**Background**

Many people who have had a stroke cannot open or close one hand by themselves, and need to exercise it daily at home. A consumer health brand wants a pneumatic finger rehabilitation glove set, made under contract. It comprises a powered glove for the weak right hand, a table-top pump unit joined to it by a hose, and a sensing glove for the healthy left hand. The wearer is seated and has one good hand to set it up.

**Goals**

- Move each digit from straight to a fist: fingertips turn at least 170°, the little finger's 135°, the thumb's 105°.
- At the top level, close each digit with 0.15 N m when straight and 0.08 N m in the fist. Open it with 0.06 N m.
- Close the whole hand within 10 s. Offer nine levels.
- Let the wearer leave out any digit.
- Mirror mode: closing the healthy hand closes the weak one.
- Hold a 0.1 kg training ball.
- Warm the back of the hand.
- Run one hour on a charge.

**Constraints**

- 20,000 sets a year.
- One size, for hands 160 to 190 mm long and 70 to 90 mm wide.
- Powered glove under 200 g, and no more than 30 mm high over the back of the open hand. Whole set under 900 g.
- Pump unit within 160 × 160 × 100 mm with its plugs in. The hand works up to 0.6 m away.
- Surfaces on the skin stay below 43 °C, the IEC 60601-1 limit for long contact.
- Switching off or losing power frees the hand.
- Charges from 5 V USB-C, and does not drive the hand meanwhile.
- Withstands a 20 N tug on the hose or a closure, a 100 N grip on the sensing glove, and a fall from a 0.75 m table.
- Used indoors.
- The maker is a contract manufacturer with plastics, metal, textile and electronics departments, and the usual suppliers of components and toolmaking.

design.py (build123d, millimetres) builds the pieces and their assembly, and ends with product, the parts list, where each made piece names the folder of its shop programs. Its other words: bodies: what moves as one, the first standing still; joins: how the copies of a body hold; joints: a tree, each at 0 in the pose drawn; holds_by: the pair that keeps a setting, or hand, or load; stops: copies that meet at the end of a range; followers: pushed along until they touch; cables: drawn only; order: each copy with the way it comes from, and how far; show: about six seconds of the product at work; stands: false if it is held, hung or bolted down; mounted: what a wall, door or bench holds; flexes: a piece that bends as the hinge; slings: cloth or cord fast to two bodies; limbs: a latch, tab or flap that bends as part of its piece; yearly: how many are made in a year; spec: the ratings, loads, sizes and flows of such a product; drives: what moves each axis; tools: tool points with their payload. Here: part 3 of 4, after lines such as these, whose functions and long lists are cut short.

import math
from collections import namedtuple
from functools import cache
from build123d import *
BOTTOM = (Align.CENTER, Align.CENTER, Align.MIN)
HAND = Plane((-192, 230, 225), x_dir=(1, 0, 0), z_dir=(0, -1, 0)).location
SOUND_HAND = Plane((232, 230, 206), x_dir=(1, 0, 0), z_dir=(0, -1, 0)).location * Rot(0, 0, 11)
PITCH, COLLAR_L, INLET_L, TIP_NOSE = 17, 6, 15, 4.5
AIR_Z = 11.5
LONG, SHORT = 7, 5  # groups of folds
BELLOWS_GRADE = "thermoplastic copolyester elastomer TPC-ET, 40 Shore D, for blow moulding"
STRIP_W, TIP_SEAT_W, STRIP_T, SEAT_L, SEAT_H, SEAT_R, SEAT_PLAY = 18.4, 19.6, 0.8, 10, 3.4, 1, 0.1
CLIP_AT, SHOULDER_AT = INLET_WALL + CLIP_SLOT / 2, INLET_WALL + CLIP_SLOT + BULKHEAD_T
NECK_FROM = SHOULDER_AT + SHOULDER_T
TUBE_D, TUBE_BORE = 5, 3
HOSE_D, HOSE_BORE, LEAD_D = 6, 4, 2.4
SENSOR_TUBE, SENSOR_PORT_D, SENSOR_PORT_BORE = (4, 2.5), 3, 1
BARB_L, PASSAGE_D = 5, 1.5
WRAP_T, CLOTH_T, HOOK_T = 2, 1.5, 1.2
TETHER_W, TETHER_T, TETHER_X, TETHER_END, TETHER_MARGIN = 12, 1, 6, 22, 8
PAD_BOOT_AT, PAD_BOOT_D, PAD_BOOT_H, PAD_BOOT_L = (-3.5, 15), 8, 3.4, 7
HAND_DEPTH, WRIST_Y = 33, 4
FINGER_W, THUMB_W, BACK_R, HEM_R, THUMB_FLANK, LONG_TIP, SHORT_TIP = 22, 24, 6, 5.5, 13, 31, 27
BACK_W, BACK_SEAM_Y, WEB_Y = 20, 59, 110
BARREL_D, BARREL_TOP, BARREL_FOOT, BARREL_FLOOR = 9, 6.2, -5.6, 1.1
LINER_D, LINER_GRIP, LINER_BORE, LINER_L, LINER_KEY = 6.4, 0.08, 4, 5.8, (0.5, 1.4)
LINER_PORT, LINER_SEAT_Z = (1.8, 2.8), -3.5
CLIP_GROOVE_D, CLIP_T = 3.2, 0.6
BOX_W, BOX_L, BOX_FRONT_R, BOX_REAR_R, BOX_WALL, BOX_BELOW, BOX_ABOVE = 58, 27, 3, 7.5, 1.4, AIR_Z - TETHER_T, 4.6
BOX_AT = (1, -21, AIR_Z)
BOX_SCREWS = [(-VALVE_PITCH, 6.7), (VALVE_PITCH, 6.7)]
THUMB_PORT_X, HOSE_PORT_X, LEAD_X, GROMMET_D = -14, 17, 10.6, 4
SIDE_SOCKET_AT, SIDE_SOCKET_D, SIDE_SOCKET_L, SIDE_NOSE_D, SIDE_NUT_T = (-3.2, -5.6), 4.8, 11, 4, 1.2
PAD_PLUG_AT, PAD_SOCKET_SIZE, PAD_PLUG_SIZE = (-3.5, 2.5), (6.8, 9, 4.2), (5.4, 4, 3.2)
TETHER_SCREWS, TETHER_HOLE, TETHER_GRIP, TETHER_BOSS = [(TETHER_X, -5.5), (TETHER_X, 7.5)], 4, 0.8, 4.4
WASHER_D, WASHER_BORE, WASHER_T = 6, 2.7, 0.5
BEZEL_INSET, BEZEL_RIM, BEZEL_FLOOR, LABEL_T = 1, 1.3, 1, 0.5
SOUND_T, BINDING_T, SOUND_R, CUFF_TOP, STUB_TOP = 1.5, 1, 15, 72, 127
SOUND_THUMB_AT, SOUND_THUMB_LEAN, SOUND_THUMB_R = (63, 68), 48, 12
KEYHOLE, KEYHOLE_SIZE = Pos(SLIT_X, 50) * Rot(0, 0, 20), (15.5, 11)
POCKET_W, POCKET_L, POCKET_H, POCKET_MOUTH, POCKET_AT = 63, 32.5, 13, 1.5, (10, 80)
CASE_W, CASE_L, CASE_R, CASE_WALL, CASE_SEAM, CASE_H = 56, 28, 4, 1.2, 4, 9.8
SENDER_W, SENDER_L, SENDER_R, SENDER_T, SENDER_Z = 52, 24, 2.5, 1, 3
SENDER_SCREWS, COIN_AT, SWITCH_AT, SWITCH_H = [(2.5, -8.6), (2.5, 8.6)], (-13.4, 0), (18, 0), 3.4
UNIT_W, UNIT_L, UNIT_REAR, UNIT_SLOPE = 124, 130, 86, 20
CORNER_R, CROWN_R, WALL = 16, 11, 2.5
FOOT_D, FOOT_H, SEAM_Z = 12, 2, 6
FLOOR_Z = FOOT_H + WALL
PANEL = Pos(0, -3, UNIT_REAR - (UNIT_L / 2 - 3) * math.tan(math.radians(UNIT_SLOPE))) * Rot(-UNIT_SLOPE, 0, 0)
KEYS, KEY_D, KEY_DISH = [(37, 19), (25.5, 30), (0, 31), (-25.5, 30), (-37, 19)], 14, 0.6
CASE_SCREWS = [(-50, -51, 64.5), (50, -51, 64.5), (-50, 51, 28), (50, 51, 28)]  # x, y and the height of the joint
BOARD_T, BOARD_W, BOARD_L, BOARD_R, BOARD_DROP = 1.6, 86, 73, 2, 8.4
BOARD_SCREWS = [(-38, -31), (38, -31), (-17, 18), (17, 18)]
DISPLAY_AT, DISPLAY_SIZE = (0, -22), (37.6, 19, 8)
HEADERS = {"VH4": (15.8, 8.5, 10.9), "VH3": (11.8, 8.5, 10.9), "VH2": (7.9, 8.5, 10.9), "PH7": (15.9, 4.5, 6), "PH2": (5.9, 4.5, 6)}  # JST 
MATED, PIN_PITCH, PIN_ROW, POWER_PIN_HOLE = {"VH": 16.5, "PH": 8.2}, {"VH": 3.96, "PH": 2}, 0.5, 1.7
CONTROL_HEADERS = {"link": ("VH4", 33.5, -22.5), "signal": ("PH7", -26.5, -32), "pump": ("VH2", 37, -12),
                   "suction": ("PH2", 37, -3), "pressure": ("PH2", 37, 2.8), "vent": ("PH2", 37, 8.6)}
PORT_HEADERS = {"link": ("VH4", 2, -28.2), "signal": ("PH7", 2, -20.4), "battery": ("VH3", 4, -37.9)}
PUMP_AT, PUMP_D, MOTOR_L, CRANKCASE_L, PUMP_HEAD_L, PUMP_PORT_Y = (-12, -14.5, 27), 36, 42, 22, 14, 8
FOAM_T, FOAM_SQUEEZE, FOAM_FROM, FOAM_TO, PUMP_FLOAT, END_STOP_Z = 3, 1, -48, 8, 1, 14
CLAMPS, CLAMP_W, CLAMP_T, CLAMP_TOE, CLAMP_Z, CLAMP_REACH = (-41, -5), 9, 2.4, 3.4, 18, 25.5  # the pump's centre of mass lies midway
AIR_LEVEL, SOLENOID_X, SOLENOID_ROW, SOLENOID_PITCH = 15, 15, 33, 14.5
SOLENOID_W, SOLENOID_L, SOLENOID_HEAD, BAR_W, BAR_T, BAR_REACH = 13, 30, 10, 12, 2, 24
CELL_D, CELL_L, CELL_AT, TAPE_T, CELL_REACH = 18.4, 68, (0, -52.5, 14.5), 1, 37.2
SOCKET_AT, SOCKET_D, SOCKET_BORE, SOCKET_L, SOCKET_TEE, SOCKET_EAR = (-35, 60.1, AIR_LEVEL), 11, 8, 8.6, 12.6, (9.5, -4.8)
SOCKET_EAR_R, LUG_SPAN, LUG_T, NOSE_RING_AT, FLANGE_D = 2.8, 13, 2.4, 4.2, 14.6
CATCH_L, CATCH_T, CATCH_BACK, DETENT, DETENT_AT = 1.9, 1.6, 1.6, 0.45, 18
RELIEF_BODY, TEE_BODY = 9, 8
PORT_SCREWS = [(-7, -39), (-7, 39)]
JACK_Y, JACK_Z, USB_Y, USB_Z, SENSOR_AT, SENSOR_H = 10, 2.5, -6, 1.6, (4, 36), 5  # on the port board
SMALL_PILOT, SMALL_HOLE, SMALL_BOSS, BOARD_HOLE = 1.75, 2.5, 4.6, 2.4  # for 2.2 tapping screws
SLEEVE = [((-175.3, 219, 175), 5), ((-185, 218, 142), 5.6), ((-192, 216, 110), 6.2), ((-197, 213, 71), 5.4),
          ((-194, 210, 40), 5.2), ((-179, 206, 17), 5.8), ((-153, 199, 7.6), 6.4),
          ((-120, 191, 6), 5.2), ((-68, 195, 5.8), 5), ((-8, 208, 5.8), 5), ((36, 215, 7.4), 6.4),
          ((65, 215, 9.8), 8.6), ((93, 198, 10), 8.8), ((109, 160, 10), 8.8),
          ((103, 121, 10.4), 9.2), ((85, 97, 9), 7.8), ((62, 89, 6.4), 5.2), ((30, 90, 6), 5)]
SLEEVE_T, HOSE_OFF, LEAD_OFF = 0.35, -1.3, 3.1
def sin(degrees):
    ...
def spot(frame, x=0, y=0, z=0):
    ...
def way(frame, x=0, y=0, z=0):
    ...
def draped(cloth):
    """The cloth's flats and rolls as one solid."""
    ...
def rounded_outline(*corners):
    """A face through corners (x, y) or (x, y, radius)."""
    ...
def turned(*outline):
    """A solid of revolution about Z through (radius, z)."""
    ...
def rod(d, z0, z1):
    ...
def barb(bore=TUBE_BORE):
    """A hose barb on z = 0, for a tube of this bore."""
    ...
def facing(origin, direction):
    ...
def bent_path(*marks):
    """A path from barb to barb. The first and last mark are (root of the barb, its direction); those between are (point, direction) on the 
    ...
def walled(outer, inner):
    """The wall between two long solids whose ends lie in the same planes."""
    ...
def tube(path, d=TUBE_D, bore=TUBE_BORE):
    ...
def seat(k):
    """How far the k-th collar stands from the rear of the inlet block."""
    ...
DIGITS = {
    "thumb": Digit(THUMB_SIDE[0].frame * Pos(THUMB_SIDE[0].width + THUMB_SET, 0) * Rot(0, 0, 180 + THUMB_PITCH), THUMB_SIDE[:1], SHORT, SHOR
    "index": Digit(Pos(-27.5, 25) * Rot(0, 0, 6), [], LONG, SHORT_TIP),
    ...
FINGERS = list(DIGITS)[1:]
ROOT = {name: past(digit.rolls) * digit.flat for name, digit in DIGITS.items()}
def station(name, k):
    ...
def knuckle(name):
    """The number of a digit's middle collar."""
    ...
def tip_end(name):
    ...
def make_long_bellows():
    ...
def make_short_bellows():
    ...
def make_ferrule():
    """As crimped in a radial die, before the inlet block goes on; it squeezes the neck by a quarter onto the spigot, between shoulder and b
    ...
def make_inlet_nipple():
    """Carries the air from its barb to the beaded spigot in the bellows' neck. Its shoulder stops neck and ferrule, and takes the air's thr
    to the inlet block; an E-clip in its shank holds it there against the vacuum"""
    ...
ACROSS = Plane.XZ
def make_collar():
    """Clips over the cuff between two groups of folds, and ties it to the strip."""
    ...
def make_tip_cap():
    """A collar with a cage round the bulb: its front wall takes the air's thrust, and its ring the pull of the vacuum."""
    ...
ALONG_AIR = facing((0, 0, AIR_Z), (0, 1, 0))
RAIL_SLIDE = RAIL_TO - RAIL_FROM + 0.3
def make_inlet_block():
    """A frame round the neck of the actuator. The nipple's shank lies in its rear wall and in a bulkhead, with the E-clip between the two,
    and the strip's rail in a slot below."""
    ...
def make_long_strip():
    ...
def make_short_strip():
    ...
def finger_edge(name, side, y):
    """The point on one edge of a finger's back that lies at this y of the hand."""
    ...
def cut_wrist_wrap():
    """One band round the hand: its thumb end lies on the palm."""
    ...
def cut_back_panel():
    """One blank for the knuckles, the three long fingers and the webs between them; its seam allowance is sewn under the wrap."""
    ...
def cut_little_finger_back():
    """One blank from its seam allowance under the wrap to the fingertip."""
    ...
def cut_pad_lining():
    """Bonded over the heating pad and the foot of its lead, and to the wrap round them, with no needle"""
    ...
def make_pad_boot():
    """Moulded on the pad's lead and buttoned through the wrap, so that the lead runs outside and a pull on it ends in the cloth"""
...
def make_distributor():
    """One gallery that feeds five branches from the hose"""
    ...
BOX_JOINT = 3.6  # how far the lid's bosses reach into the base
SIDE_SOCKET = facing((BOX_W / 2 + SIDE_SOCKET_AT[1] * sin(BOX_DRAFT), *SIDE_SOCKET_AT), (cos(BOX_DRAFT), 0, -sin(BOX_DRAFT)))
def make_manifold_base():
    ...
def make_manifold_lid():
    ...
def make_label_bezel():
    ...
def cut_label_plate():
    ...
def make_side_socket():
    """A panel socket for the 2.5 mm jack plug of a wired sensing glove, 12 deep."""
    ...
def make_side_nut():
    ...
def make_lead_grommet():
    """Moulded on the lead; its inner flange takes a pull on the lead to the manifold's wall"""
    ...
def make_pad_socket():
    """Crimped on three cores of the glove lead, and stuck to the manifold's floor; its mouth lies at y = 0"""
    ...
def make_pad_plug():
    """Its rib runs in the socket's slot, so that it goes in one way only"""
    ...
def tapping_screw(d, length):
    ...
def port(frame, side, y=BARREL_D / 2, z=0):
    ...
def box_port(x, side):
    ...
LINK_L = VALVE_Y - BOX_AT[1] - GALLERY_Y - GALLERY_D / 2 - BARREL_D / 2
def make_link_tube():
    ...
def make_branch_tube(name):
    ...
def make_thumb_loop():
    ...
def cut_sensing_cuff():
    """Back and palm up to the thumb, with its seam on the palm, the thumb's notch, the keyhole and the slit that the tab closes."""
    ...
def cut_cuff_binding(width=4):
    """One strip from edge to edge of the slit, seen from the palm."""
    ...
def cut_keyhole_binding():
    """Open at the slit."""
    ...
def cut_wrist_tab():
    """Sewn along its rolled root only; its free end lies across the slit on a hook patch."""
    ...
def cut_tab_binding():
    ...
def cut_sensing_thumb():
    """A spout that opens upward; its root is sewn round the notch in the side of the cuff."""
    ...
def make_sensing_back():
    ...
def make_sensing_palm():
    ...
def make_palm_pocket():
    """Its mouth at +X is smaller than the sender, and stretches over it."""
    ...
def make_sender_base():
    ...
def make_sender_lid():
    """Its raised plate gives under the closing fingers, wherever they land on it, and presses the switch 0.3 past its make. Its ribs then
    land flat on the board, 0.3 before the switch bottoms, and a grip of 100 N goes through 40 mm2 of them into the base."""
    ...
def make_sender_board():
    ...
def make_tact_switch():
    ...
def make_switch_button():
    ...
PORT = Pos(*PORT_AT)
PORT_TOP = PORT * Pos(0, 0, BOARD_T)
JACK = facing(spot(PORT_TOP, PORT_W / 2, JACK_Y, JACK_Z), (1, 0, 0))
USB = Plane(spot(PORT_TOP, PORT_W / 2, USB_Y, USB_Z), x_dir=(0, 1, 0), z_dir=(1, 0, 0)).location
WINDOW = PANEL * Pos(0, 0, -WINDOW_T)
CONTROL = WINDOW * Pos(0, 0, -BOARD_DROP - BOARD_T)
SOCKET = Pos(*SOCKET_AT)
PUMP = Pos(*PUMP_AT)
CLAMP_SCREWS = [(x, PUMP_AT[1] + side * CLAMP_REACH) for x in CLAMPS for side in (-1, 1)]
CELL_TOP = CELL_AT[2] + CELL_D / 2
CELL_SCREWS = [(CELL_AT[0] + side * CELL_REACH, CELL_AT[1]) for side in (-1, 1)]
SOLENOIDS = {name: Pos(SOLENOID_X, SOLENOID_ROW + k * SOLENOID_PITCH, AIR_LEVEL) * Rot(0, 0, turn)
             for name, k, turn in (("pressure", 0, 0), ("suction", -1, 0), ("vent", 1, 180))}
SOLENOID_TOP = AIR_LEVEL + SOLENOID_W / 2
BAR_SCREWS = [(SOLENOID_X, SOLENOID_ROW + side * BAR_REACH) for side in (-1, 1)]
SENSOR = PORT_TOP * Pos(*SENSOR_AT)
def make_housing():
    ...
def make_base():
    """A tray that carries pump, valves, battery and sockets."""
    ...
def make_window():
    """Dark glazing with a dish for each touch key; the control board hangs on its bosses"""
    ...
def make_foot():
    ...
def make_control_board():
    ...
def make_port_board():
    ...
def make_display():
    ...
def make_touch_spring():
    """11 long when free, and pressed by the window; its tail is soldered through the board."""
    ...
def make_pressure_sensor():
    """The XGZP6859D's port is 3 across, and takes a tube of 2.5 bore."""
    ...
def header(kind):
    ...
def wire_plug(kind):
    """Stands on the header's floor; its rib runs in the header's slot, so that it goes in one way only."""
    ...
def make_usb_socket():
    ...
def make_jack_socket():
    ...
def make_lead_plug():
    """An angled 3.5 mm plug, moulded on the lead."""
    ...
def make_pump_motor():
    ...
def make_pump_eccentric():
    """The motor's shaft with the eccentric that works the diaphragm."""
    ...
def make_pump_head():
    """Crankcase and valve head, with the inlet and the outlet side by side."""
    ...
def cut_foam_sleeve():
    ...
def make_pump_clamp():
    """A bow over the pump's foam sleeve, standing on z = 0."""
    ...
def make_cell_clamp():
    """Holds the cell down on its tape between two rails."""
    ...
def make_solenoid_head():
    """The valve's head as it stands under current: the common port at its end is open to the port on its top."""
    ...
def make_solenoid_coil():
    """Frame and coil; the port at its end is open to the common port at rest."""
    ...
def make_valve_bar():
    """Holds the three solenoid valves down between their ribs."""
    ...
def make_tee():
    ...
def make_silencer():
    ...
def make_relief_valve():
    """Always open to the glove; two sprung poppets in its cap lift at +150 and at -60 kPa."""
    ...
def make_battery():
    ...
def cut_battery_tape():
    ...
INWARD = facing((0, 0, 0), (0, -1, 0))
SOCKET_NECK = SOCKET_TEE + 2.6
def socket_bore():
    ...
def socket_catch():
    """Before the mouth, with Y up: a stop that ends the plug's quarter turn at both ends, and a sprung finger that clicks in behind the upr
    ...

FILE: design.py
def make_air_socket():
    """Takes the hose plug's nose, and joins the lines of pressure and suction; mouth at the origin"""
    finger, stop = socket_catch()
    with BuildPart() as part:
        with Locations(INWARD):
            add(turned((0, 0), (SOCKET_D / 2, 0), (SOCKET_D / 2, SOCKET_L + 1.2), (3, SOCKET_L + 1.6), (3, SOCKET_NECK), (0, SOCKET_NECK)))
        extrude(ACROSS * finger, CATCH_L, dir=(0, 1, 0))
        extrude(ACROSS * stop, CATCH_L, dir=(0, 1, 0))
        with BuildSketch(ACROSS):  # what stop and finger stand on
            add(stop)
            Rectangle(LUG_SPAN / 2 + CATCH_T, 2, align=(Align.MIN, Align.MIN))
            Rectangle(stop.bounding_box().min.X * -1, LUG_T / 2 + 0.05, align=(Align.MAX, Align.MIN))
        extrude(amount=CATCH_BACK)
        with BuildSketch():
            with Locations(SOCKET_EAR):
                Circle(SOCKET_EAR_R)
                Rectangle(SOCKET_EAR[0], 2 * SOCKET_EAR_R, align=(Align.MAX, Align.CENTER))
                Circle(SMALL_HOLE / 2, mode=Mode.SUBTRACT)
        extrude(amount=1, both=True)
        with Locations(facing((0, -SOCKET_NECK, 0), (0, -1, 0)), facing((3, -SOCKET_TEE, 0), (1, 0, 0))):
            add(barb())
            with Locations((0, 0, -3)):
                Cylinder(PASSAGE_D / 2, BARB_L + 3, align=BOTTOM, mode=Mode.SUBTRACT)
        with Locations(INWARD):
            add(socket_bore(), mode=Mode.SUBTRACT)
    return part.part


WALL_OUT = UNIT_L / 2 - SOCKET_AT[1]
GRIP_END = WALL_OUT + 9

def make_hose_plug():
    """Along Y from the socket's mouth: a nose with an O-ring, lugs that lock behind the wall, a ribbed grip whose two wings show how the lugs
    stand, and a barb."""
    r, groove, flange = SOCKET_BORE / 2 - 0.08, 2.8, FLANGE_D / 2
    ribs = [p for y in (WALL_OUT + 3.4, WALL_OUT + 6.2) for p in ((3.8, y - 1.2), (3.8, y), (4.8, y), (4.8, y + 1.5), (3.8, y + 1.5))][1:]
    with BuildPart() as part:
        with BuildSketch():
            with BuildLine():
                Polyline((0, 0.6 - SOCKET_L), (r - 0.5, 0.6 - SOCKET_L), (r, 1.2 - SOCKET_L), (r, -NOSE_RING_AT - 1),
                         (groove, -NOSE_RING_AT - 1), (groove, 1 - NOSE_RING_AT), (r, 1 - NOSE_RING_AT),
                         (r, WALL_OUT), (flange, WALL_OUT), (flange, WALL_OUT + 1.8), (3.8, WALL_OUT + 1.8),
                         *ribs, (3.8, GRIP_END), (0, GRIP_END), close=True)
            make_face()
        revolve(axis=Axis.Y)
        with BuildSketch(ACROSS.offset(WALL + 1.1 - WALL_OUT)):
            Circle(LUG_SPAN / 2)
            Rectangle(LUG_T, LUG_SPAN + 1, mode=Mode.INTERSECT)
        extrude(amount=0.85, both=True)
        with BuildSketch(Plane.YZ):
            with Locations((WALL_OUT + 1, 0)):
                add(rounded_outline((0, 0.3 - flange), (7.4, 1.8 - flange, 1.5), (7.4, flange - 1.8, 1.5), (0, flange - 0.3)))
        extrude(amount=0.8, both=True)
        with Locations(facing((0, GRIP_END, 0), (0, 1, 0))):
            add(barb(HOSE_BORE))
            add(turned((0, BARB_L), (1.25, BARB_L), (1.08, -GRIP_END + 2), (1.4, -GRIP_END - SOCKET_L), (0, -GRIP_END - SOCKET_L)),
                mode=Mode.SUBTRACT)
    return part.part


def solenoid_port(name, which):
    origin, direction = {"common": ((SOLENOID_L / 2, 0, 0), (1, 0, 0)), "rest": ((-SOLENOID_L / 2, 0, 0), (-1, 0, 0)),
                         "top": (((SOLENOID_L - SOLENOID_HEAD) / 2, 0, SOLENOID_W / 2), (0, 0, 1))}[which]
    return spot(SOLENOIDS[name], *origin), way(SOLENOIDS[name], *direction)


def pump_port(side):
    return spot(PUMP, CRANKCASE_L + PUMP_HEAD_L, side * PUMP_PORT_Y), (1, 0, 0)


# A link tube runs from each of these frames toward +X: socket to tee, tee to vent valve, and relief valve to suction valve.
TO_RIGHT = Rot(0, 0, 90)
TEE = SOCKET * Pos(3 + LINK_L + TEE_BODY / 2, -SOCKET_TEE)
RELIEF = SOLENOIDS["suction"] * Pos(-SOLENOID_L / 2 - LINK_L - RELIEF_BODY / 2, 0) * TO_RIGHT
UNIT_LINKS = [TEE * Pos(-TEE_BODY / 2 - LINK_L, 0) * TO_RIGHT, TEE * Pos(TEE_BODY / 2, 0) * TO_RIGHT, RELIEF * Pos(0, -RELIEF_BODY / 2)]


def make_inlet_tube():
    return tube(bent_path(pump_port(1), ((46, 6, 21), (0, 1, -0.48)), solenoid_port("suction", "common")))


def make_outlet_tube():
    return tube(bent_path(pump_port(-1), ((53, 1.5, 27), (0, 1, 0)), ((50.5, 20, 21.5), (-0.35, 1, -0.55)), solenoid_port("pressure", "common")))


def arched_tube(start, end, size=(TUBE_D, TUBE_BORE), rise=8):
    """From one upright barb over to another."""
    along, top = Vector(end.X - start.X, end.Y - start.Y).normalized(), max(start.Z, end.Z) + BARB_L + rise
    knees = [Vector(p.X, p.Y, top) + along * side * (top - p.Z - BARB_L) for p, side in ((start, 1), (end, -1))]
    return tube(bent_path((start, (0, 0, 1)), *[(knee, along) for knee in knees], (end, (0, 0, 1))), *size)


def make_pressure_tube():
    return arched_tube(solenoid_port("pressure", "top")[0], spot(TEE, 0, 0, TEE_BODY / 2))


def make_sensor_tube():
    """Narrow enough to grip the sensor's port; its other end swells over the vent valve's barb"""
    start, (d, bore), swell = solenoid_port("vent", "top")[0], SENSOR_TUBE, 0.7
    with BuildPart() as part:
        add(arched_tube(start, spot(SENSOR, 0, 0, SENSOR_H), SENSOR_TUBE))
        with Locations(start):
            add(rod(d + swell, 0, BARB_L - 0.2))
            add(rod(bore + swell, 0, BARB_L - 0.4), mode=Mode.SUBTRACT)
    return part.part


def make_suction_tube():
    start = port(RELIEF, 1, RELIEF_BODY / 2)
    radius = start[0].X - BARB_L - SOCKET_AT[0]
    return tube(bent_path(start, ((SOCKET_AT[0], start[0].Y + radius, AIR_LEVEL), (0, 1, 0)), port(SOCKET, -1, SOCKET_NECK)))


# ---------------------------------------------------------------- hose, lead and sleeve

@cache
def sleeve_stations(count=44):
    """Planes across the sleeve, each with its radius; hose and lead lie side by side along the plane's x."""
    line, hint = Edge.make_spline([p for p, _ in SLEEVE]), Vector(-1, -1, 1)
    marks = [(line.param_at_point(p), r) for p, r in SLEEVE]
    radius = lambda u: next(r0 + (r1 - r0) * (u - u0) / (u1 - u0) for (u0, r0), (u1, r1) in zip(marks, marks[1:]) if u <= u1 + 1e-6)
    return [(Plane(line @ u, x_dir=hint - (line % u) * hint.dot(line % u), z_dir=line % u), radius(u))
            for u in [k / (count - 1) for k in range(count)]]


def in_sleeve(offset):
    return [plane.origin + plane.x_dir * offset for plane, _ in sleeve_stations()]


def make_sleeve():
    """Heat-shrink tubing, shrunk at its ends and loose and twisted between them."""
    def skin(inset):
        rings = []
        for k, (plane, r) in enumerate(sleeve_stations()):
            flatten = min(r - SLEEVE[0][1], 0.16 * r) * (0.6 + 0.4 * sin(100 * k)) + 0.01
            rings.append(Wire([Edge.make_ellipse(r + flatten / 2 - inset, r - flatten - inset, Plane(plane.location * Rot(0, 0, 35 * sin(50 * k))))]))
        return Solid.make_loft(rings)

    return walled(skin(0), skin(SLEEVE_T))


def make_main_hose():
    start, down = (spot(HAND, *box_port(HOSE_PORT_X, -1)[0]), way(HAND, 0, -1))
    end, out = port(SOCKET, 1, GRIP_END)
    leaves, enters = start + down * 14, end + out * BARB_L
    bend = [(5, 95, 6.5), (-16, 98, 10.5), (-29.5, 92.5, 14.2)]
    return tube(Wire([Edge.make_line(start, leaves),
                      Edge.make_spline([leaves, *in_sleeve(HOSE_OFF), *map(Vector, bend), enters], tangents=[down, -out], scale=False),
                      Edge.make_line(enters, end)]), HOSE_D, HOSE_BORE)


# ---------------------------------------------------------------- die-cut pieces, as they lie in the product

def make_wrist_wrap():
    return draped(cut_wrist_wrap())


def make_back_panel():
    return draped(cut_back_panel())


def make_pad_lining():
    return draped(cut_pad_lining())


def make_little_finger_back():
    return draped(cut_little_finger_back())


def make_finger_band():
    return draped(cut_finger_band())


def make_thumb_band():
    return draped(cut_thumb_band())


def make_wide_strap():
    return draped(cut_wide_strap())


def make_web_pad():
    return draped(cut_web_pad())


def make_narrow_strap():
    return draped(cut_narrow_strap())


def make_hook_patch():
    return draped(cut_hook_patch())


def make_tab_hook_patch():
    return draped(cut_tab_hook_patch())


def make_thumb_root():
    return draped(cut_thumb_root())


def make_wrap_binding():
    return draped(cut_wrap_binding())


def make_tab_binding():
    return draped(cut_tab_binding())


def make_tether():
    return draped(cut_tether())


def make_label_plate():
    return draped(cut_label_plate())


def make_sensing_cuff():
    return draped(cut_sensing_cuff())


def make_cuff_binding():
    return draped(cut_cuff_binding())


def make_keyhole_binding():
    return draped(cut_keyhole_binding())


def make_wrist_tab():
    return draped(cut_wrist_tab())


def make_sensing_thumb():
    return draped(cut_sensing_thumb())


def make_foam_sleeve():
    return draped(cut_foam_sleeve())


def make_battery_tape():
    return draped(cut_battery_tape())


# ---------------------------------------------------------------- where the copies lie

COLLARS = [(name, k) for name, digit in DIGITS.items() for k in range(1, digit.groups)]
LONG_DIGITS, SHORT_DIGITS = [[name for name, digit in DIGITS.items() if digit.groups == groups] for groups in (LONG, SHORT)]
LONG_TIPS, SHORT_TIPS = [[name for name in FINGERS if DIGITS[name].tip == tip] for tip in (LONG_TIP, SHORT_TIP)]
FLIPPED = Rot(0, 180, 0)
CLIP_FROM_SIDE = Plane((0, 0, 0), x_dir=(0, 0, 1), z_dir=(0, 1, 0)).location  # across the air, with its mouth toward -X
SENDER = SOUND_HAND * Pos(*POCKET_AT, -SOUND_R) * FLIPPED
SENDER_SEAM = SENDER * Pos(0, 0, CASE_SEAM)
MANIFOLD = HAND * BOX


def at_seam(name, k):
    """Under the k-th collar, at the level where a digit's back meets its cap."""
    return HAND * station(name, k) * Pos(0, 0, -BACK_R if name == "thumb" else -CLOTH_T)


def tip_at(name):
    return at_seam(name, DIGITS[name].groups - 1)


def band_at(name, width, rise=0):
    return HAND * station(name, DIGITS[name].groups - 2) * Pos(0, 0, -BACK_R) * Rot(0, 90 - rise, 0) * Pos(0, 0, width / 2)


def seam_at(name):
    return at_seam(name, knuckle(name)) * Pos(0, 0, 0 if name == "thumb" else 0.3)


PATCH_SEAMS = [*[place * Pos(0, 0, -STRAP_LIFT) for place in HOOK_PLACES[:2]], HOOK_PLACES[2] * Pos(0, 0, CLOTH_T), WIDE_ROOT * Pos(-1.5, 6, STRAP_LIFT)]
TETHER_WASHERS = [MANIFOLD * Pos(x, y, -BOX_BELOW - TETHER_GRIP) * FLIPPED for x, y in TETHER_SCREWS]
GROMMETS = [MANIFOLD * facing((x, side * BOX_L / 2, 0), (0, side, 0)) for x, side in ((LEAD_X, -1), (0, 1))]
PAD_PLUG = MANIFOLD * Pos(*PAD_PLUG_AT, BOX_WALL - BOX_BELOW)
PAD_BOOT = HAND * Pos(*PAD_BOOT_AT)


def control_header(name):
    return CONTROL * Pos(*CONTROL_HEADERS[name][1:]) * FLIPPED


def port_header(name):
    return PORT_TOP * Pos(*PORT_HEADERS[name][1:])


HEADER_PLACES = {
    "VH4": [control_header("link"), port_header("link")],
    "PH7": [control_header("signal"), port_header("signal")],
    "VH3": [port_header("battery")],
    "VH2": [control_header("pump")],
    "PH2": [control_header(name) for name in SOLENOIDS],
}

if __name__ == "__main__":
    long_bellows, short_bellows, long_strip, short_strip = make_long_bellows(), make_short_bellows(), make_long_strip(), make_short_strip()
    collar, tip_cap, inlet_block, nipple, ferrule = make_collar(), make_tip_cap(), make_inlet_block(), make_inlet_nipple(), make_ferrule()
    finger_band, long_cap, short_cap, finger_seam = make_finger_band(), make_long_finger_cap(), make_short_finger_cap(), digit_seam("index")
    hook_tape, tab_hook_tape, patch_seam = make_hook_patch(), make_tab_hook_patch(), make_patch_seam()
    washer, grommet, pump_clamp = make_washer(), make_lead_grommet(), make_pump_clamp()
    valve_body, valve_lever, valve_liner, e_clip, link_tube = make_valve_body(), make_valve_lever(), make_valve_liner(), make_e_clip(), make_link_tube()
    small_screw, case_screw, stopper, foot, touch_spring = tapping_screw(2.2, 6.5), tapping_screw(2.9, 9.5), make_gallery_stopper(), make_foot(), make_touch_spring()
    solenoid_head, solenoid_coil = make_solenoid_head(), make_solenoid_coil()
    headers, plugs = {kind: header(kind) for kind in HEADERS}, {kind: wire_plug(kind) for kind in HEADERS}
    assembly = Compound(children=[
        make_base(),  # Base-1
        make_housing(),  # Housing-1
        WINDOW * make_window(),  # Window-1
        *[Pos(x, y, FOOT_H) * foot for x, y, _ in CASE_SCREWS],  # Foot
        *[Pos(x, y, z - WALL) * FLIPPED * case_screw for x, y, z in CASE_SCREWS],  # Case screw
        CONTROL * make_control_board(),  # Control board-1
        CONTROL * Pos(*DISPLAY_AT, BOARD_T) * make_display(),  # LED display-1
        *[CONTROL * Pos(x, y, BOARD_T) * touch_spring for x, y in KEYS],  # Touch spring
        *[CONTROL * Pos(x, y) * FLIPPED * small_screw for x, y in BOARD_SCREWS],  # Control board screw
        PORT * make_port_board(),  # Port board-1
        *[PORT_TOP * Pos(x, y) * small_screw for x, y in PORT_SCREWS],  # Port board screw
        USB * make_usb_socket(),  # Charging socket-1
        JACK * make_jack_socket(),  # Lead socket-1
        JACK * make_lead_plug(),  # Lead plug-1
        SENSOR * make_pressure_sensor(),  # Pressure sensor-1
        *[place * headers["VH4"] for place in HEADER_PLACES["VH4"]],  # Link header
        *[place * plugs["VH4"] for place in HEADER_PLACES["VH4"]],  # Link plug
        *[place * headers["PH7"] for place in HEADER_PLACES["PH7"]],  # Signal header
        *[place * plugs["PH7"] for place in HEADER_PLACES["PH7"]],  # Signal plug
        *[place * headers["VH3"] for place in HEADER_PLACES["VH3"]],  # Battery header
        *[place * plugs["VH3"] for place in HEADER_PLACES["VH3"]],  # Battery plug
        *[place * headers["VH2"] for place in HEADER_PLACES["VH2"]],  # Power header
        *[place * plugs["VH2"] for place in HEADER_PLACES["VH2"]],  # Power plug
        *[place * headers["PH2"] for place in HEADER_PLACES["PH2"]],  # Coil header
        *[place * plugs["PH2"] for place in HEADER_PLACES["PH2"]],  # Coil plug
        Pos(*CELL_AT) * make_battery(),  # Battery-1
        Pos(*CELL_AT[:2], FLOOR_Z + TAPE_T) * make_battery_tape(),  # Battery tape-1
        Pos(*CELL_AT[:2], CELL_TOP) * TO_RIGHT * make_cell_clamp(),  # Cell clamp-1
        *[Pos(x, y, CELL_TOP + BAR_T) * small_screw for x, y in CELL_SCREWS],  # Cell screw
        PUMP * make_pump_motor(),  # Pump motor-1
        PUMP * make_pump_eccentric(),  # Pump eccentric-1
        PUMP * make_pump_head(),  # Pump head-1
        Pos(FOAM_FROM, *PUMP_AT[1:]) * Rot(-35, 0, 0) * Pos(0, 0, PUMP_D / 2 + FOAM_T) * make_foam_sleeve(),  # Foam sleeve-1
        *[Pos(x, PUMP_AT[1], CLAMP_Z) * pump_clamp for x in CLAMPS],  # Pump clamp
        *[Pos(x, y, CLAMP_Z + CLAMP_TOE) * case_screw for x, y in CLAMP_SCREWS],  # Clamp screw
        *[place * solenoid_head for place in SOLENOIDS.values()],  # Solenoid head
        *[place * solenoid_coil for place in SOLENOIDS.values()],  # Solenoid coil
        Pos(SOLENOID_X, SOLENOID_ROW, SOLENOID_TOP) * make_valve_bar(),  # Valve bar-1
        *[Pos(x, y, SOLENOID_TOP + BAR_T) * small_screw for x, y in BAR_SCREWS],  # Bar screw
        TEE * make_tee(),  # Tee-1
        facing(*solenoid_port("pressure", "rest")) * make_silencer(),  # Silencer-1
        RELIEF * make_relief_valve(),  # Relief valve-1
        SOCKET * make_air_socket(),  # Air socket-1
        SOCKET * Pos(*SOCKET_EAR, 1) * small_screw,  # Socket screw-1
        make_inlet_tube(),  # Pump inlet tube-1
        make_outlet_tube(),  # Pump outlet tube-1
        make_pressure_tube(),  # Pressure tube-1
        make_suction_tube(),  # Suction tube-1
        make_sensor_tube(),  # Sensor tube-1
        SOCKET * make_hose_plug(),  # Hose plug-1
        SOCKET * Pos(0, -NOSE_RING_AT) * INWARD * o_ring(5.5, 1.5),  # Plug O-ring-1
        make_main_hose(),  # Main hose-1
        make_sleeve(),  # Hose sleeve-1
        HAND * make_wrist_wrap(),  # Wrist wrap-1
        *[place * tab_hook_tape for place in (HAND * Pos(-6, 25, -HAND_DEPTH), SOUND_HAND * Pos(0, 19, SOUND_R + HOOK_T))],  # Tab hook patch
        HAND * Pos(0, 0, -HAND_DEPTH - HOOK_T - WRAP_T) * make_wrap_binding(),  # Wrap binding-1
        HAND * Pos(BOX_AT[0] + TETHER_X, 0, TETHER_T) * make_tether(),  # Tether-1
        *[place * washer for place in TETHER_WASHERS],  # Tether washer
        *[place * Pos(0, 0, WASHER_T) * small_screw for place in TETHER_WASHERS],  # Tether screw
        HAND * make_back_panel(),  # Back panel-1
        HAND * Pos(0, 0, -WRAP_T) * make_heating_pad(),  # Heating pad-1
        HAND * Pos(0, 0, -WRAP_T) * make_pad_lining(),  # Pad lining-1
        PAD_BOOT * make_pad_boot(),  # Pad boot-1
        PAD_PLUG * make_pad_socket(),  # Pad socket-1
        PAD_PLUG * make_pad_plug(),  # Pad plug-1
        HAND * Pos(0, 0, STRAP_LIFT) * make_wide_strap(),  # Wide strap-1
        HAND * Pos(0, 0, STRAP_LIFT + PAD_T) * make_web_pad(),  # Web pad-1
        HAND * Pos(0, 0, STRAP_LIFT) * make_narrow_strap(),  # Narrow strap-1
        *[HAND * place * hook_tape for place in HOOK_PLACES],  # Hook patch
        *[HAND * place * patch_seam for place in PATCH_SEAMS],  # Patch seam
        HAND * ROOT["little"] * make_little_finger_back(),  # Little finger back-1
        *[band_at(name, FINGER_W, BAND_RISE) * finger_band for name in FINGERS],  # Finger band
        *[tip_at(name) * long_cap for name in LONG_TIPS],  # Long finger cap
        *[tip_at(name) * short_cap for name in SHORT_TIPS],  # Short finger cap
        HAND * ROOT["thumb"] * make_thumb_root(),  # Thumb root-1
        HAND * ROOT["thumb"] * Pos(0, THUMB_SEAM, -BACK_R) * make_thumb_back(),  # Thumb back-1
        band_at("thumb", THUMB_W) * make_thumb_band(),  # Thumb band-1
        tip_at("thumb") * make_thumb_cap(),  # Thumb cap-1
        *[seam_at(name) * finger_seam for name in SHORT_TIPS],  # Finger seam
        seam_at("middle") * digit_seam("middle"),  # Middle finger seam-1
        seam_at("little") * digit_seam("little"),  # Little finger seam-1
        seam_at("thumb") * digit_seam("thumb"),  # Thumb seam-1
        HAND * Pos(0, 0, STRAP_LIFT + PAD_T) * make_pad_seam(),  # Pad seam-1
        HAND * make_wrist_seam(),  # Wrist seam-1
        HAND * make_thumb_opening_seam(),  # Thumb opening seam-1
        HAND * make_knuckle_seam(),  # Knuckle seam-1
        HAND * ROOT["thumb"] * make_thumb_root_seam(),  # Thumb root seam-1
        *[HAND * ROOT[name] * long_strip for name in LONG_DIGITS],  # Long strip
        *[HAND * ROOT[name] * short_strip for name in SHORT_DIGITS],  # Short strip
        *[HAND * ROOT[name] * inlet_block for name in DIGITS],  # Inlet block
        *[HAND * ROOT[name] * ALONG_AIR * nipple for name in DIGITS],  # Inlet nipple
        *[HAND * ROOT[name] * Pos(0, CLIP_AT - CLIP_T / 2, AIR_Z) * CLIP_FROM_SIDE * e_clip for name in DIGITS],  # Nipple clip
        *[HAND * ROOT[name] * ALONG_AIR * Pos(0, 0, NECK_FROM) * ferrule for name in DIGITS],  # Ferrule
        *[HAND * ROOT[name] * Pos(0, 0, AIR_Z) * long_bellows for name in LONG_DIGITS],  # Long bellows
        *[HAND * ROOT[name] * Pos(0, 0, AIR_Z) * short_bellows for name in SHORT_DIGITS],  # Short bellows
        *[HAND * station(name, k) * collar for name, k in COLLARS],  # Collar
        *[HAND * station(name, digit.groups) * tip_cap for name, digit in DIGITS.items()],  # Tip cap
        *[HAND * place * valve_body for place in VALVES.values()],  # Valve body
        *[HAND * place * valve_lever for place in VALVES.values()],  # Valve lever
        *[HAND * place * Pos(0, 0, LINER_SEAT_Z + LINER_L / 2) * valve_liner for place in VALVES.values()],  # Valve liner
        *[HAND * place * Pos(0, 0, BARREL_FOOT - 0.12 - CLIP_T) * e_clip for place in VALVES.values()],  # Valve clip
        *[place * link_tube for place in [*[HAND * VALVES[name] * Pos(0, -BARREL_D / 2) for name in FINGERS], *UNIT_LINKS]],  # Link tube
        MANIFOLD * make_manifold_base(),  # Manifold base-1
        MANIFOLD * make_manifold_lid(),  # Manifold lid-1
        *[MANIFOLD * Pos(x, y, -BOX_JOINT - BOX_WALL) * FLIPPED * small_screw for x, y in BOX_SCREWS],  # Manifold screw
        MANIFOLD * make_distributor(),  # Distributor-1
        *[MANIFOLD * end * stopper for end in GALLERY_ENDS],  # Gallery stopper
        *[place * grommet for place in GROMMETS],  # Lead grommet
        MANIFOLD * SIDE_SOCKET * make_side_socket(),  # Side socket-1
        MANIFOLD * SIDE_SOCKET * make_side_nut(),  # Socket nut-1
        MANIFOLD * Pos(0, 0, BOX_ABOVE) * make_label_bezel(),  # Label bezel-1
        MANIFOLD * Pos(0, 0, BOX_ABOVE + BEZEL_FLOOR + LABEL_T) * make_label_plate(),  # Label plate-1
        HAND * make_branch_tube("thumb"),  # Thumb tube-1
        HAND * make_branch_tube("index"),  # Index tube-1
        HAND * make_branch_tube("middle"),  # Middle tube-1
        HAND * make_branch_tube("ring"),  # Ring tube-1
        HAND * make_branch_tube("little"),  # Little tube-1
        HAND * make_thumb_loop(),  # Thumb loop-1
        SOUND_HAND * Pos(0, 0, SOUND_R) * make_sensing_cuff(),  # Sensing cuff-1
        SOUND_HAND * FLIPPED * Pos(0, 0, SOUND_R + BINDING_T) * make_cuff_binding(),  # Cuff binding-1

        SOUND_HAND * Pos(0, 0, SOUND_R + BINDING_T) * KEYHOLE * make_keyhole_binding(),  # Keyhole binding-1
        SOUND_HAND * Pos(0, 0, SOUND_R + HOOK_T + WRAP_T) * make_wrist_tab(),  # Wrist tab-1
        SOUND_HAND * Pos(0, 0, SOUND_R + HOOK_T + WRAP_T + BINDING_T) * make_tab_binding(),  # Tab binding-1
        SOUND_HAND * Pos(0, 0, SOUND_THUMB_R) * make_sensing_thumb(),  # Sensing thumb-1
        SOUND_HAND * make_sensing_back(),  # Sensing back-1
        SOUND_HAND * FLIPPED * make_sensing_palm(),  # Sensing palm-1
        SENDER * make_palm_pocket(),  # Palm pocket-1
        SENDER_SEAM * make_sender_base(),  # Sender base-1
        SENDER_SEAM * make_sender_lid(),  # Sender lid-1
        SENDER * Pos(0, 0, SENDER_Z) * make_sender_board(),  # Sender board-1
        SENDER_SEAM * Pos(*SWITCH_AT) * make_tact_switch(),  # Palm switch-1
        SENDER_SEAM * Pos(*SWITCH_AT) * make_switch_button(),  # Palm switch button-1
        *[SENDER * Pos(x, y, SENDER_Z - 1) * FLIPPED * small_screw for x, y in SENDER_SCREWS],  # Sender screw
    ])


# ---------------------------------------------------------------- the product

BLUE, BLACK_CLOTH, BLACK, WHITE = "#1238d8 fabric", "black fabric", "black plastic", "white plastic"
MADE = {
    ("ABS", WHITE): ["Base", "Housing", "Label bezel"],
    ("ABS", BLACK): ["Manifold base", "Manifold lid", "Sender base", "Sender lid", "Pump clamp", "Cell clamp", "Valve bar"],
    ("copolyester", BLACK): ["Long bellows", "Short bellows"],
    ("PA6", BLACK): ["Inlet block", "Inlet nipple", "Collar", "Tip cap"],
    ("PC", "#0b0b0d plastic"): ["Window"],
    ("PET", "#17171a plastic"): ["Label plate"],
    ("acetal (POM)", BLACK): ["Valve body", "Hose plug", "Distributor"],
    ("acetal (POM)", WHITE): ["Valve lever", "Air socket"],
    ("TPU", "#1e90f0 rubber"): ["Long strip", "Short strip"],
    ("rubber NBR", "black rubber"): ["Valve liner", "Gallery stopper"],
    ("foam", "dark grey foam"): ["Foam sleeve", "Battery tape"],
    ("FR4", "green"): ["Control board", "Port board", "Sender board"],
    ("fabric", BLUE): ["Back panel", "Little finger back", "Wide strap", "Web pad", "Narrow strap", "Finger band",
                       "Long finger cap", "Short finger cap", "Thumb back", "Thumb band", "Thumb cap"],
    ("fabric", BLACK_CLOTH): ["Wrist wrap", "Tab hook patch", "Hook patch", "Pad lining", "Thumb root", "Wrap binding", "Tether", "Sensing cuff",
                              "Cuff binding", "Keyhole binding", "Wrist tab", "Tab binding", "Sensing thumb",
                              "Sensing back", "Sensing palm", "Palm pocket"],
}


def bought(name, finish, material, grams=None):
    return {"bought": name, "finish": finish, "material": material, **({"grams": grams} if grams else {})}


def side_thread(male, start):
    return [{"male": male, "d": SIDE_NOSE_D, "pitch": 0.5, "from": [0, 0, start], "to": [0, 0, SIDE_NUT_T]}]


PUMP_NAME = "diaphragm air and vacuum pump with brushed 36 mm motor and suppression capacitor, 3.7 V 2.2 A, 4 L/min, +160 and -85 kPa"
SOLENOID_NAME = "three-way solenoid air valve, 3.7 V 0.2 A"
TUBE_NAME = "polyurethane tube 3 x 5, 85 Shore A"
THREAD_NAME = "polyester sewing thread, 60 tex"
PLUGS = {"Link": "VH4", "Signal": "PH7", "Battery": "VH3", "Power": "VH2", "Coil": "PH2"}
PIECES = {
    **{name: {"folder": name.lower().replace(" ", "_"), "material": material, "finish": finish,
              **({"grade": BELLOWS_GRADE, "flexible": True} if material == "copolyester" else {})}
       for (material, finish), names in MADE.items() for name in names},
    **{f"{name} screw": {"bought": "TAPPING 2.2x6.5"} for name in ("Control board", "Port board", "Cell", "Bar", "Socket", "Manifold", "Tether", "Sender")},
    **{f"{name} screw": {"bought": "TAPPING 2.9x9.5"} for name in ("Case", "Clamp")},
    **{name: bought(TUBE_NAME, "black rubber", "TPU") for name in ("Link tube", "Thumb loop", *[f"{digit.title()} tube" for digit in DIGITS])},
    **{f"{name} tube": bought(TUBE_NAME, "black rubber", "TPU") for name in ("Pump inlet", "Pump outlet", "Pressure", "Suction")},
    "Sensor tube": bought("polyurethane tube 2.5 x 4, 85 Shore A", "black rubber", "TPU"),
    **{f"{name} {half}": bought(f"JST {kind[:2]} {kind[2]}-way {words}", WHITE, "PA6", 1 if kind[0] == "V" else 0.4)
       for name, kind in PLUGS.items() for half, words in (("header", "wire-to-board header"), ("plug", "crimp plug"))},
    **{f"{name} seam": bought(THREAD_NAME, "#0c2590 fabric", "fabric") for name in ("Finger", "Middle finger", "Little finger", "Thumb", "Pad", "Patch")},
    **{f"{name} seam": bought(THREAD_NAME, "#303034 fabric", "fabric") for name in ("Wrist", "Thumb opening", "Knuckle", "Thumb root")},
    "Tether washer": {"bought": "ISO7089 M2.5"},
    "Ferrule": bought("crimp ferrule for 10 mm hose, 11.2 x 0.4 x 6, black", "black paint", "aluminium 5052-H32"),
    "Pad boot": bought("angled strain relief bush for a 2.4 mm lead", BLACK, "TPE"),
    "Pad socket": bought("wire-to-wire crimp socket 1.25 mm 3-way, 1 A", WHITE, "PA6"),
    "Pad plug": bought("wire-to-wire crimp plug 1.25 mm 3-way, 1 A", WHITE, "PA6"),
    "Touch spring": bought("touch-key spring 8 x 11 with solder tail, tinned", "zinc steel", "spring steel", 0.2),
    "Pressure sensor": bought("gauge pressure sensor XGZP6859D, -100 to +200 kPa", BLACK, "PA6", 0.5),
    "Tee": bought("barbed tee for 3 mm bore", "#e8e6dc plastic", "acetal (POM)"),
    "Foot": {"bought": "FOOT 12x2", "finish": "light grey rubber"},
    "Plug O-ring": {"bought": "ORING 5.5x1.5", "material": "rubber NBR"},
    "Valve clip": {"bought": "DIN6799 3.2"},
    "Nipple clip": {"bought": "DIN6799 3.2", "finish": "blackened steel"},
    "Main hose": bought("soft polyurethane air hose 4 x 6", "black rubber", "TPU"),
    "Hose sleeve": bought("adhesive-lined heat-shrink sleeve 18 mm, 125 C", "black rubber", "TPE"),
    "Heating pad": bought("self-adhesive film heating pad 3.7 V 1 W with thermistor, thermostat 42 C, thermal fuse and sheathed three-core lead", "#b8791e plastic", "PET", 2),
    "LED display": bought("three-digit 0.56 inch LED display", "#202024 plastic", "ABS", 6),
    "Charging socket": bought("USB-C socket, 6 pins, 5 V 3 A", "stainless steel", "stainless steel 304", 1),
    "Lead socket": bought("3.5 mm jack socket PJ-320D", BLACK, "PA6", 1),
    "Lead plug": bought("angled 3.5 mm jack plug, moulded on a four-core lead", BLACK, "PVC", 4),
    "Lead grommet": bought("strain relief bush for a 2.4 mm lead", BLACK, "PVC"),
    "Side socket": {**bought("2.5 mm jack socket for panels", "chrome", "brass C360", 1), "threads": side_thread(True, -BOX_WALL)},
    "Socket nut": {**bought("ring nut M4 x 0.5", "chrome", "brass C360"), "threads": side_thread(False, 0)},
    **{name: bought("long-travel push switch 6 x 6, makes at 0.5, travel 1.1", BLACK, "PA6") for name in ("Palm switch", "Palm switch button")},
    "Battery": bought("18650 lithium battery 3.7 V 1.8 Ah with protection board and thermistor", "#2f6fd0 plastic", "steel DC01", 44),
    "Pump motor": bought(PUMP_NAME, "zinc steel", "steel DC01", 145),
    "Pump eccentric": bought(PUMP_NAME, "brass", "brass C360", 6),
    "Pump head": bought(PUMP_NAME, "#e8e6dc plastic", "acetal (POM)", 47),
    "Solenoid head": bought(SOLENOID_NAME, "#e8e6dc plastic", "acetal (POM)", 3),
    "Solenoid coil": bought(SOLENOID_NAME, "zinc steel", "steel DC01", 14),
    "Silencer": bought("push-on porous silencer", "#d8d2c0 plastic", "HDPE", 1),
    "Relief valve": bought("in-line pressure and vacuum relief valve, +150 and -60 kPa", "#e8e6dc plastic", "acetal (POM)", 3),
}

# The copies of each digit.
numbered = lambda piece, places: {place: f"{piece}-{i}" for i, place in enumerate(places, 1)}
copies = lambda piece, count: [f"{piece}-{i}" for i in range(1, count + 1)]
BELLOWS = {**numbered("Long bellows", LONG_DIGITS), **numbered("Short bellows", SHORT_DIGITS)}
STRIP = {**numbered("Long strip", LONG_DIGITS), **numbered("Short strip", SHORT_DIGITS)}
INLET, NIPPLE, NIPPLE_CLIP, FERRULE, TIP_CAP = [numbered(piece, DIGITS) for piece in ("Inlet block", "Inlet nipple", "Nipple clip", "Ferrule", "Tip cap")]
COLLAR = {**numbered("Collar", COLLARS), **{(name, digit.groups): TIP_CAP[name] for name, digit in DIGITS.items()}}
BACK = {"thumb": "Thumb back-1", **dict.fromkeys(LONG_DIGITS, "Back panel-1"), "little": "Little finger back-1"}
BAND = {"thumb": "Thumb band-1", **numbered("Finger band", FINGERS)}
CAP = {"thumb": "Thumb cap-1", **numbered("Long finger cap", LONG_TIPS), **numbered("Short finger cap", SHORT_TIPS)}
SEAM = {"thumb": "Thumb seam-1", "middle": "Middle finger seam-1", "little": "Little finger seam-1", **numbered("Finger seam", SHORT_TIPS)}
SEWN_ON = {name: [BAND[name], CAP[name], SEAM[name]] for name in DIGITS}
WRAP_SEAMS = ["Wrist seam-1", "Thumb opening seam-1", "Knuckle seam-1"]
VALVE_NO = {name: i for i, name in enumerate(VALVES, 1)}

# A digit's whole travel, from the stretch of the vacuum to the palm, as seen from the folds behind its middle collar. At 38 degrees in each
# free group a long finger's tip turns 190 degrees, and then stands 123 degrees round that place; the little finger's 152 and 108, the thumb's, at 30, 120 and 89.
TRAVEL = {"thumb": (-16, 120), **dict.fromkeys(LONG_DIGITS, (-20, 130)), "little": (-16, 115)}


def collars(name, first=1):
    return [COLLAR[name, k] for k in range(first, DIGITS[name].groups + 1)]


def bend_at(name):
    return seat(knuckle(name)) - PITCH / 2


def bending(name):
    """The line across the strip under the folds behind a digit's middle collar."""
    return {"at": spot(HAND * ROOT[name], 0, bend_at(name), STRIP_T / 2), "axis": way(HAND * ROOT[name], -1)}


def flap(name):
    """The cloth of a finger beyond that line, up to the middle of its webs, with what is sewn to it."""
    flat = Location() if name == "little" else DIGITS[name].flat
    webs = [(finger_edge(a, 1, WEB_Y)[0] + finger_edge(b, -1, WEB_Y)[0]) / 2 for a, b in zip(LONG_DIGITS, LONG_DIGITS[1:])]
    xs = (-BACK_W, BACK_W) if name == "little" else [webs[0] - 2 * BACK_W, *webs, webs[1] + 2 * BACK_W][LONG_DIGITS.index(name):]
    return {"of": BACK[name], "box": [[xs[0], spot(flat, 0, bend_at(name)).Y, -BACK_R], [xs[1], spot(flat, 0, tip_end(name) + 1).Y, BACK_R]],
            "with": SEWN_ON[name]}


def pose(**angles):
    """Each digit named is curled by this angle, and its cloth with it."""
    return {f"{name} {joint}": angle for name, angle in angles.items() for joint in (("curl", "cloth") if name in FINGERS else ("curl",))}


CONTROL_SOCKETS = ["Link header-1", "Signal header-1", "Power header-1", *copies("Coil header", 3)]
PORT_SOCKETS = ["Link header-2", "Signal header-2", "Battery header-1"]
plug_of = lambda copy: copy.replace("header", "plug")
UNIT_LINES = [("Pump inlet tube-1", "Pump head-1", "Solenoid head-2"), ("Pump outlet tube-1", "Pump head-1", "Solenoid head-1"),
              ("Pressure tube-1", "Solenoid head-1", "Tee-1"), ("Link tube-5", "Air socket-1", "Tee-1"), ("Link tube-6", "Tee-1", "Solenoid head-3"),
              ("Sensor tube-1", "Solenoid head-3", "Pressure sensor-1"), ("Link tube-7", "Relief valve-1", "Solenoid coil-2"),
              ("Suction tube-1", "Relief valve-1", "Air socket-1"), ("Silencer-1", "Solenoid coil-1")]
STRAP_ENDS = ("Wide strap-1", "Narrow strap-1", "Narrow strap-1", "Wide strap-1")

JOINS = [
    *[[FERRULE[name], BELLOWS[name], "crimp"] for name in DIGITS],
    *[[BELLOWS[name], NIPPLE[name], "crimp"] for name in DIGITS],
    *[[NIPPLE_CLIP[name], NIPPLE[name], "snap"] for name in DIGITS],
    *[[INLET[name], STRIP[name], "snap"] for name in DIGITS],
    *[[collar, copy, "snap"] for name in DIGITS for collar in collars(name) for copy in (BELLOWS[name], STRIP[name])],
    *[[STRIP[name], copy, "sew"] for name in DIGITS for copy in ("Wrist wrap-1", BACK[name])],
    *[[copy, BACK[name], "sew"] for name in DIGITS for copy in SEWN_ON[name]],
    *[["Thumb root-1", copy, "sew"] for copy in (STRIP["thumb"], BACK["thumb"], "Thumb root seam-1")],
    *[["Wrist wrap-1", copy, "sew"] for copy in ("Back panel-1", "Little finger back-1", "Thumb root-1", "Tab hook patch-1", "Wrap binding-1",
                                                 "Tether-1", "Hook patch-3", "Hook patch-4", *WRAP_SEAMS)],
    ["Pad boot-1", "Wrist wrap-1", "snap"], ["Pad socket-1", "Manifold base-1", "glue"], ["Pad plug-1", "Pad socket-1", "press"],
    *[["Wrist wrap-1", copy, "glue"] for copy in ("Heating pad-1", "Pad lining-1")],
    *[["Web pad-1", copy, "sew"] for copy in ("Wide strap-1", "Pad seam-1")],
    *[[f"Patch seam-{i}", strap, "sew"] for i, strap in enumerate(STRAP_ENDS, 1)],
    *[[f"Hook patch-{i}", strap, "sew"] for i, strap in enumerate(STRAP_ENDS, 1)],
    *[[f"{name.title()} tube-1", copy, "press"] for name, i in VALVE_NO.items() for copy in (NIPPLE[name], f"Valve body-{i}")],
    *[[f"Link tube-{i}", copy, "press"] for i in range(1, 5) for copy in ("Distributor-1", f"Valve body-{i + 1}")],
    *[["Distributor-1", copy, "press"] for copy in (*copies("Gallery stopper", 2), "Thumb loop-1", "Main hose-1")],
    *[[f"Valve clip-{i}", f"Valve lever-{i}", "snap"] for i in VALVE_NO.values()],
    *[[f"Valve liner-{i}", f"Valve body-{i}", "press"] for i in VALVE_NO.values()],
    ["Thumb loop-1", "Valve body-1", "press"], ["Main hose-1", "Hose plug-1", "press"], ["Hose sleeve-1", "Main hose-1", "glue"],
    ["Label bezel-1", "Manifold lid-1", "glue"], ["Label plate-1", "Label bezel-1", "glue"],
    ["Window-1", "Housing-1", "glue"], *[[copy, "Base-1", "glue"] for copy in (*copies("Foot", 4), "Battery tape-1")],
    ["Battery-1", "Battery tape-1", "glue"],
    ["Foam sleeve-1", "Pump motor-1", "glue"],
    *[[copy, "Control board-1", "solder"]
      for copy in ("LED display-1", *copies("Touch spring", 5), *CONTROL_SOCKETS)],
    *[[copy, "Port board-1", "solder"] for copy in ("Charging socket-1", "Lead socket-1", "Pressure sensor-1", *PORT_SOCKETS)],
    *[[plug_of(copy), copy, "press"] for copy in (*CONTROL_SOCKETS, *PORT_SOCKETS)],
    ["Lead plug-1", "Lead socket-1", "press"], ["Hose plug-1", "Air socket-1", "snap"],
    *[[line, copy, "press"] for line, *ends in UNIT_LINES for copy in ends],
    *[["Sensing cuff-1", f"{piece}-1", "sew"]
      for piece in ("Cuff binding", "Keyhole binding", "Wrist tab", "Sensing thumb", "Sensing back", "Sensing palm", "Palm pocket")],
    *[["Wrist tab-1", copy, "sew"] for copy in ("Tab hook patch-2", "Tab binding-1")],
    *[["Sensing palm-1", copy, "sew"] for copy in ("Sensing back-1", "Palm pocket-1")], ["Palm switch-1", "Sender board-1", "solder"],
]


def put(names, frame=Location(), direction=(0, 0, 1), travel=30):
    return {"put": [names] if isinstance(names, str) else names, "from": way(frame, *direction), "travel": travel}


def threaded(*names):
    return [{"put": [name], "in_place": "threaded"} for name in names]


def group(name, steps, *how):
    return [{"group": name, "steps": steps}, put(f"@{name}", *how)]


UP, DOWN, AHEAD, BEHIND = (0, 0, 1), (0, 0, -1), (0, 1, 0), (0, -1, 0)


def sewing_steps(name):
    """The strip is tacked on while its seats are empty, before band and cap close the digit."""
    frame = HAND * ROOT[name]
    return [put(STRIP[name], frame, UP, 15), put(BAND[name], frame, AHEAD, 70), put(CAP[name], frame, AHEAD, 70), *threaded(SEAM[name])]


def actuator_steps(name):
    """The bellows is crimped to its nipple in the open, and tried for leaks. It goes into the inlet block from the front, and the E-clip through
    a side window. With the digit folded down, the block is set over the rail and slid back; then the collars are clipped on."""
    frame = HAND * ROOT[name]
    crimping = [{"put": [NIPPLE[name]]}, put(FERRULE[name], frame, AHEAD, 20), put(BELLOWS[name], frame, AHEAD, 20)]
    return [{"group": f"{name} actuator", "steps": [{"put": [INLET[name]]}, *group(f"{name} crimped bellows", crimping, frame, AHEAD, 25),
                                                    put(NIPPLE_CLIP[name], frame, (1, 0, 0), 15)]},
            {"put": [f"@{name} actuator"], "path": [way(frame, 0, RAIL_SLIDE), way(frame, 0, 0, 30)]}, put(collars(name), frame, UP, 25)]


def valve_group(name):
    frame, i = HAND * VALVES[name], VALVE_NO[name]
    return [{"put": [f"Valve body-{i}"]}, put(f"Valve liner-{i}", frame, UP, 15), put(f"Valve lever-{i}", frame, UP, 20),
            put(f"Valve clip-{i}", frame, AHEAD, 10)]


def valve_line(name, *fittings):
    """A solenoid valve with what is pushed on from -X."""
    i = list(SOLENOIDS).index(name) + 1
    return group(f"{name} line", [{"put": [f"Solenoid head-{i}", f"Solenoid coil-{i}"]}, *[put(copy, PUMP, (-1, 0, 0)) for copy in fittings]], Location(), UP, 80)


# The manifold is closed before thumb loop and hose are pushed on
GLOVE_STEPS = [
    {"put": ["Wrist wrap-1"]}, put("Tab hook patch-1", HAND, AHEAD, 60), put("Wrap binding-1", HAND, DOWN), put("Tether-1", HAND),
    put("Back panel-1", HAND, AHEAD), put("Little finger back-1", HAND * ROOT["little"], AHEAD),
    *[put(copy, HAND * ROOT["thumb"], AHEAD) for copy in ("Thumb root-1", "Thumb back-1")], *threaded(*WRAP_SEAMS, "Thumb root seam-1"),
    *[step for name in DIGITS for step in sewing_steps(name)],
    put("Hook patch-3", HAND), put("Hook patch-4", HAND), put("Hook patch-1", HAND, DOWN), *threaded("Wide strap-1", "Web pad-1", "Narrow strap-1"),
    put("Hook patch-2", HAND, BEHIND), *threaded(*copies("Patch seam", 4), "Pad seam-1"),
    put("Pad boot-1", HAND), put("Heating pad-1", HAND, BEHIND, 70), put("Pad lining-1", HAND, BEHIND, 70),  # no needle comes after these
    put("Manifold base-1", HAND), put(copies("Tether washer", 2), HAND, DOWN), put(copies("Tether screw", 2), HAND, DOWN),
    *group("pad plug", [{"put": ["Pad socket-1"]}, put("Pad plug-1", HAND, AHEAD, 10)], HAND),
    {"put": ["Side socket-1"], "path": [way(HAND * SIDE_SOCKET, 0, 0, -4), way(HAND, 0, 0, 20)]}, put("Socket nut-1", HAND * SIDE_SOCKET, UP, 10),
    *group("distributor", [
        {"put": ["Distributor-1"]}, put("Gallery stopper-1", HAND, (-1, 0, 0)), put("Gallery stopper-2", HAND, (1, 0, 0)),
        put(copies("Link tube", 4), HAND, AHEAD)], HAND),
    put(copies("Lead grommet", 2), HAND), put("Manifold lid-1", HAND), put(copies("Manifold screw", 2), HAND, DOWN),
    put("Label bezel-1", HAND), put("Label plate-1", HAND),
    *[step for name in FINGERS for step in (group(f"{name} valve", valve_group(name))[0],
                                            {"put": [f"@{name} valve"], "path": [way(HAND, 0, BARB_L + 0.5), way(HAND, 0, 0, 30)]})],
    *[step for name in DIGITS for step in actuator_steps(name)],
    *threaded(*[f"{name.title()} tube-1" for name in DIGITS]),
    *group("thumb valve", valve_group("thumb"), HAND * THUMB_VALVE, BEHIND), *threaded("Thumb loop-1"),
]
SENSING_STEPS = [
    {"put": ["Sensing cuff-1"]}, put("Sensing back-1", SOUND_HAND), put("Sensing palm-1", SOUND_HAND, DOWN),
    put("Sensing thumb-1", SOUND_HAND, (1, 0, 0), 50),
    put("Cuff binding-1", SOUND_HAND, BEHIND), put("Keyhole binding-1", SOUND_HAND), put("Palm pocket-1", SENDER),
    *group("tab", [{"put": ["Wrist tab-1"]}, put("Tab hook patch-2", SOUND_HAND, DOWN), put("Tab binding-1", SOUND_HAND)], SOUND_HAND),
    *group("sender", [{"put": ["Sender base-1"]}, put("Sender board-1", SENDER), put(["Palm switch-1", "Palm switch button-1"], SENDER),
                      put("Sender lid-1", SENDER), put(copies("Sender screw", 2), SENDER, DOWN)], SENDER, (1, 0, 0), 80),
]
ORDER = [
    {"put": ["Base-1"]},
    *group("port board", [{"put": ["Port board-1"]}, put(["Charging socket-1", "Lead socket-1", "Pressure sensor-1", *PORT_SOCKETS])],
           Location(), UP, 80), put(copies("Port board screw", 2), travel=80),
    put("Battery tape-1", travel=80), put("Battery-1", travel=80), put("Cell clamp-1", travel=80), put(copies("Cell screw", 2), travel=80),
    put([plug_of(copy) for copy in PORT_SOCKETS], travel=80),
    *group("pump", [{"put": ["Pump motor-1", "Pump eccentric-1", "Pump head-1"]}, put("Foam sleeve-1", PUMP, (-1, 0, 0), 60)], Location(), UP, 80),
    put(copies("Pump clamp", 2), travel=80), put(copies("Clamp screw", 4), travel=80),
    *valve_line("pressure", "Silencer-1"), *valve_line("suction", "Link tube-7", "Relief valve-1"),
    *valve_line("vent", "Link tube-6", "Tee-1", "Link tube-5", "Air socket-1"),
    put("Valve bar-1", travel=80), put([*copies("Bar screw", 2), "Socket screw-1"], travel=80),
    *threaded("Pump inlet tube-1", "Pump outlet tube-1", "Pressure tube-1", "Suction tube-1", "Sensor tube-1"),
    put("Housing-1", travel=90), put(copies("Case screw", 4), Location(), DOWN, 80), put(copies("Foot", 4), Location(), DOWN, 10),
    *group("panel", [
        {"put": ["Control board-1"]}, put(["LED display-1", *copies("Touch spring", 5)], PANEL),
        put(CONTROL_SOCKETS, PANEL, DOWN),
        put("Window-1", PANEL), put(copies("Control board screw", 4), PANEL, DOWN),
        put([plug_of(copy) for copy in CONTROL_SOCKETS], PANEL, DOWN)], PANEL, UP, 50),
    {"group": "hose plug", "steps": [{"put": ["Hose plug-1"]}, put("Plug O-ring-1", SOCKET, BEHIND)]},
    {**put("@hose plug", SOCKET, AHEAD), "turn": {"at": SOCKET_AT, "axis": AHEAD, "angle": 90}},
    put("Lead plug-1", JACK),
    *group("powered glove", GLOVE_STEPS, HAND, UP, 60), *threaded("Main hose-1", "Hose sleeve-1"),
    *group("sensing glove", SENSING_STEPS, SOUND_HAND, AHEAD, 60),
]


def wire(d, finish, *marks):
    return {"d": d, "finish": finish, "through": [["hand", *map(Vector, mark)] for mark in marks]}


def cores(d, colours, across, *marks):
    """Wires that run side by side."""
    return [wire(d, f"{colour} plastic", *[(Vector(p) + Vector(across) * (k - (len(colours) - 1) / 2), w) for p, w in marks])
            for k, colour in enumerate(colours)]


def plug_end(place, kind):
    return spot(place, 0, 0, MATED[kind[:2]]), way(place, 0, 0, 1)
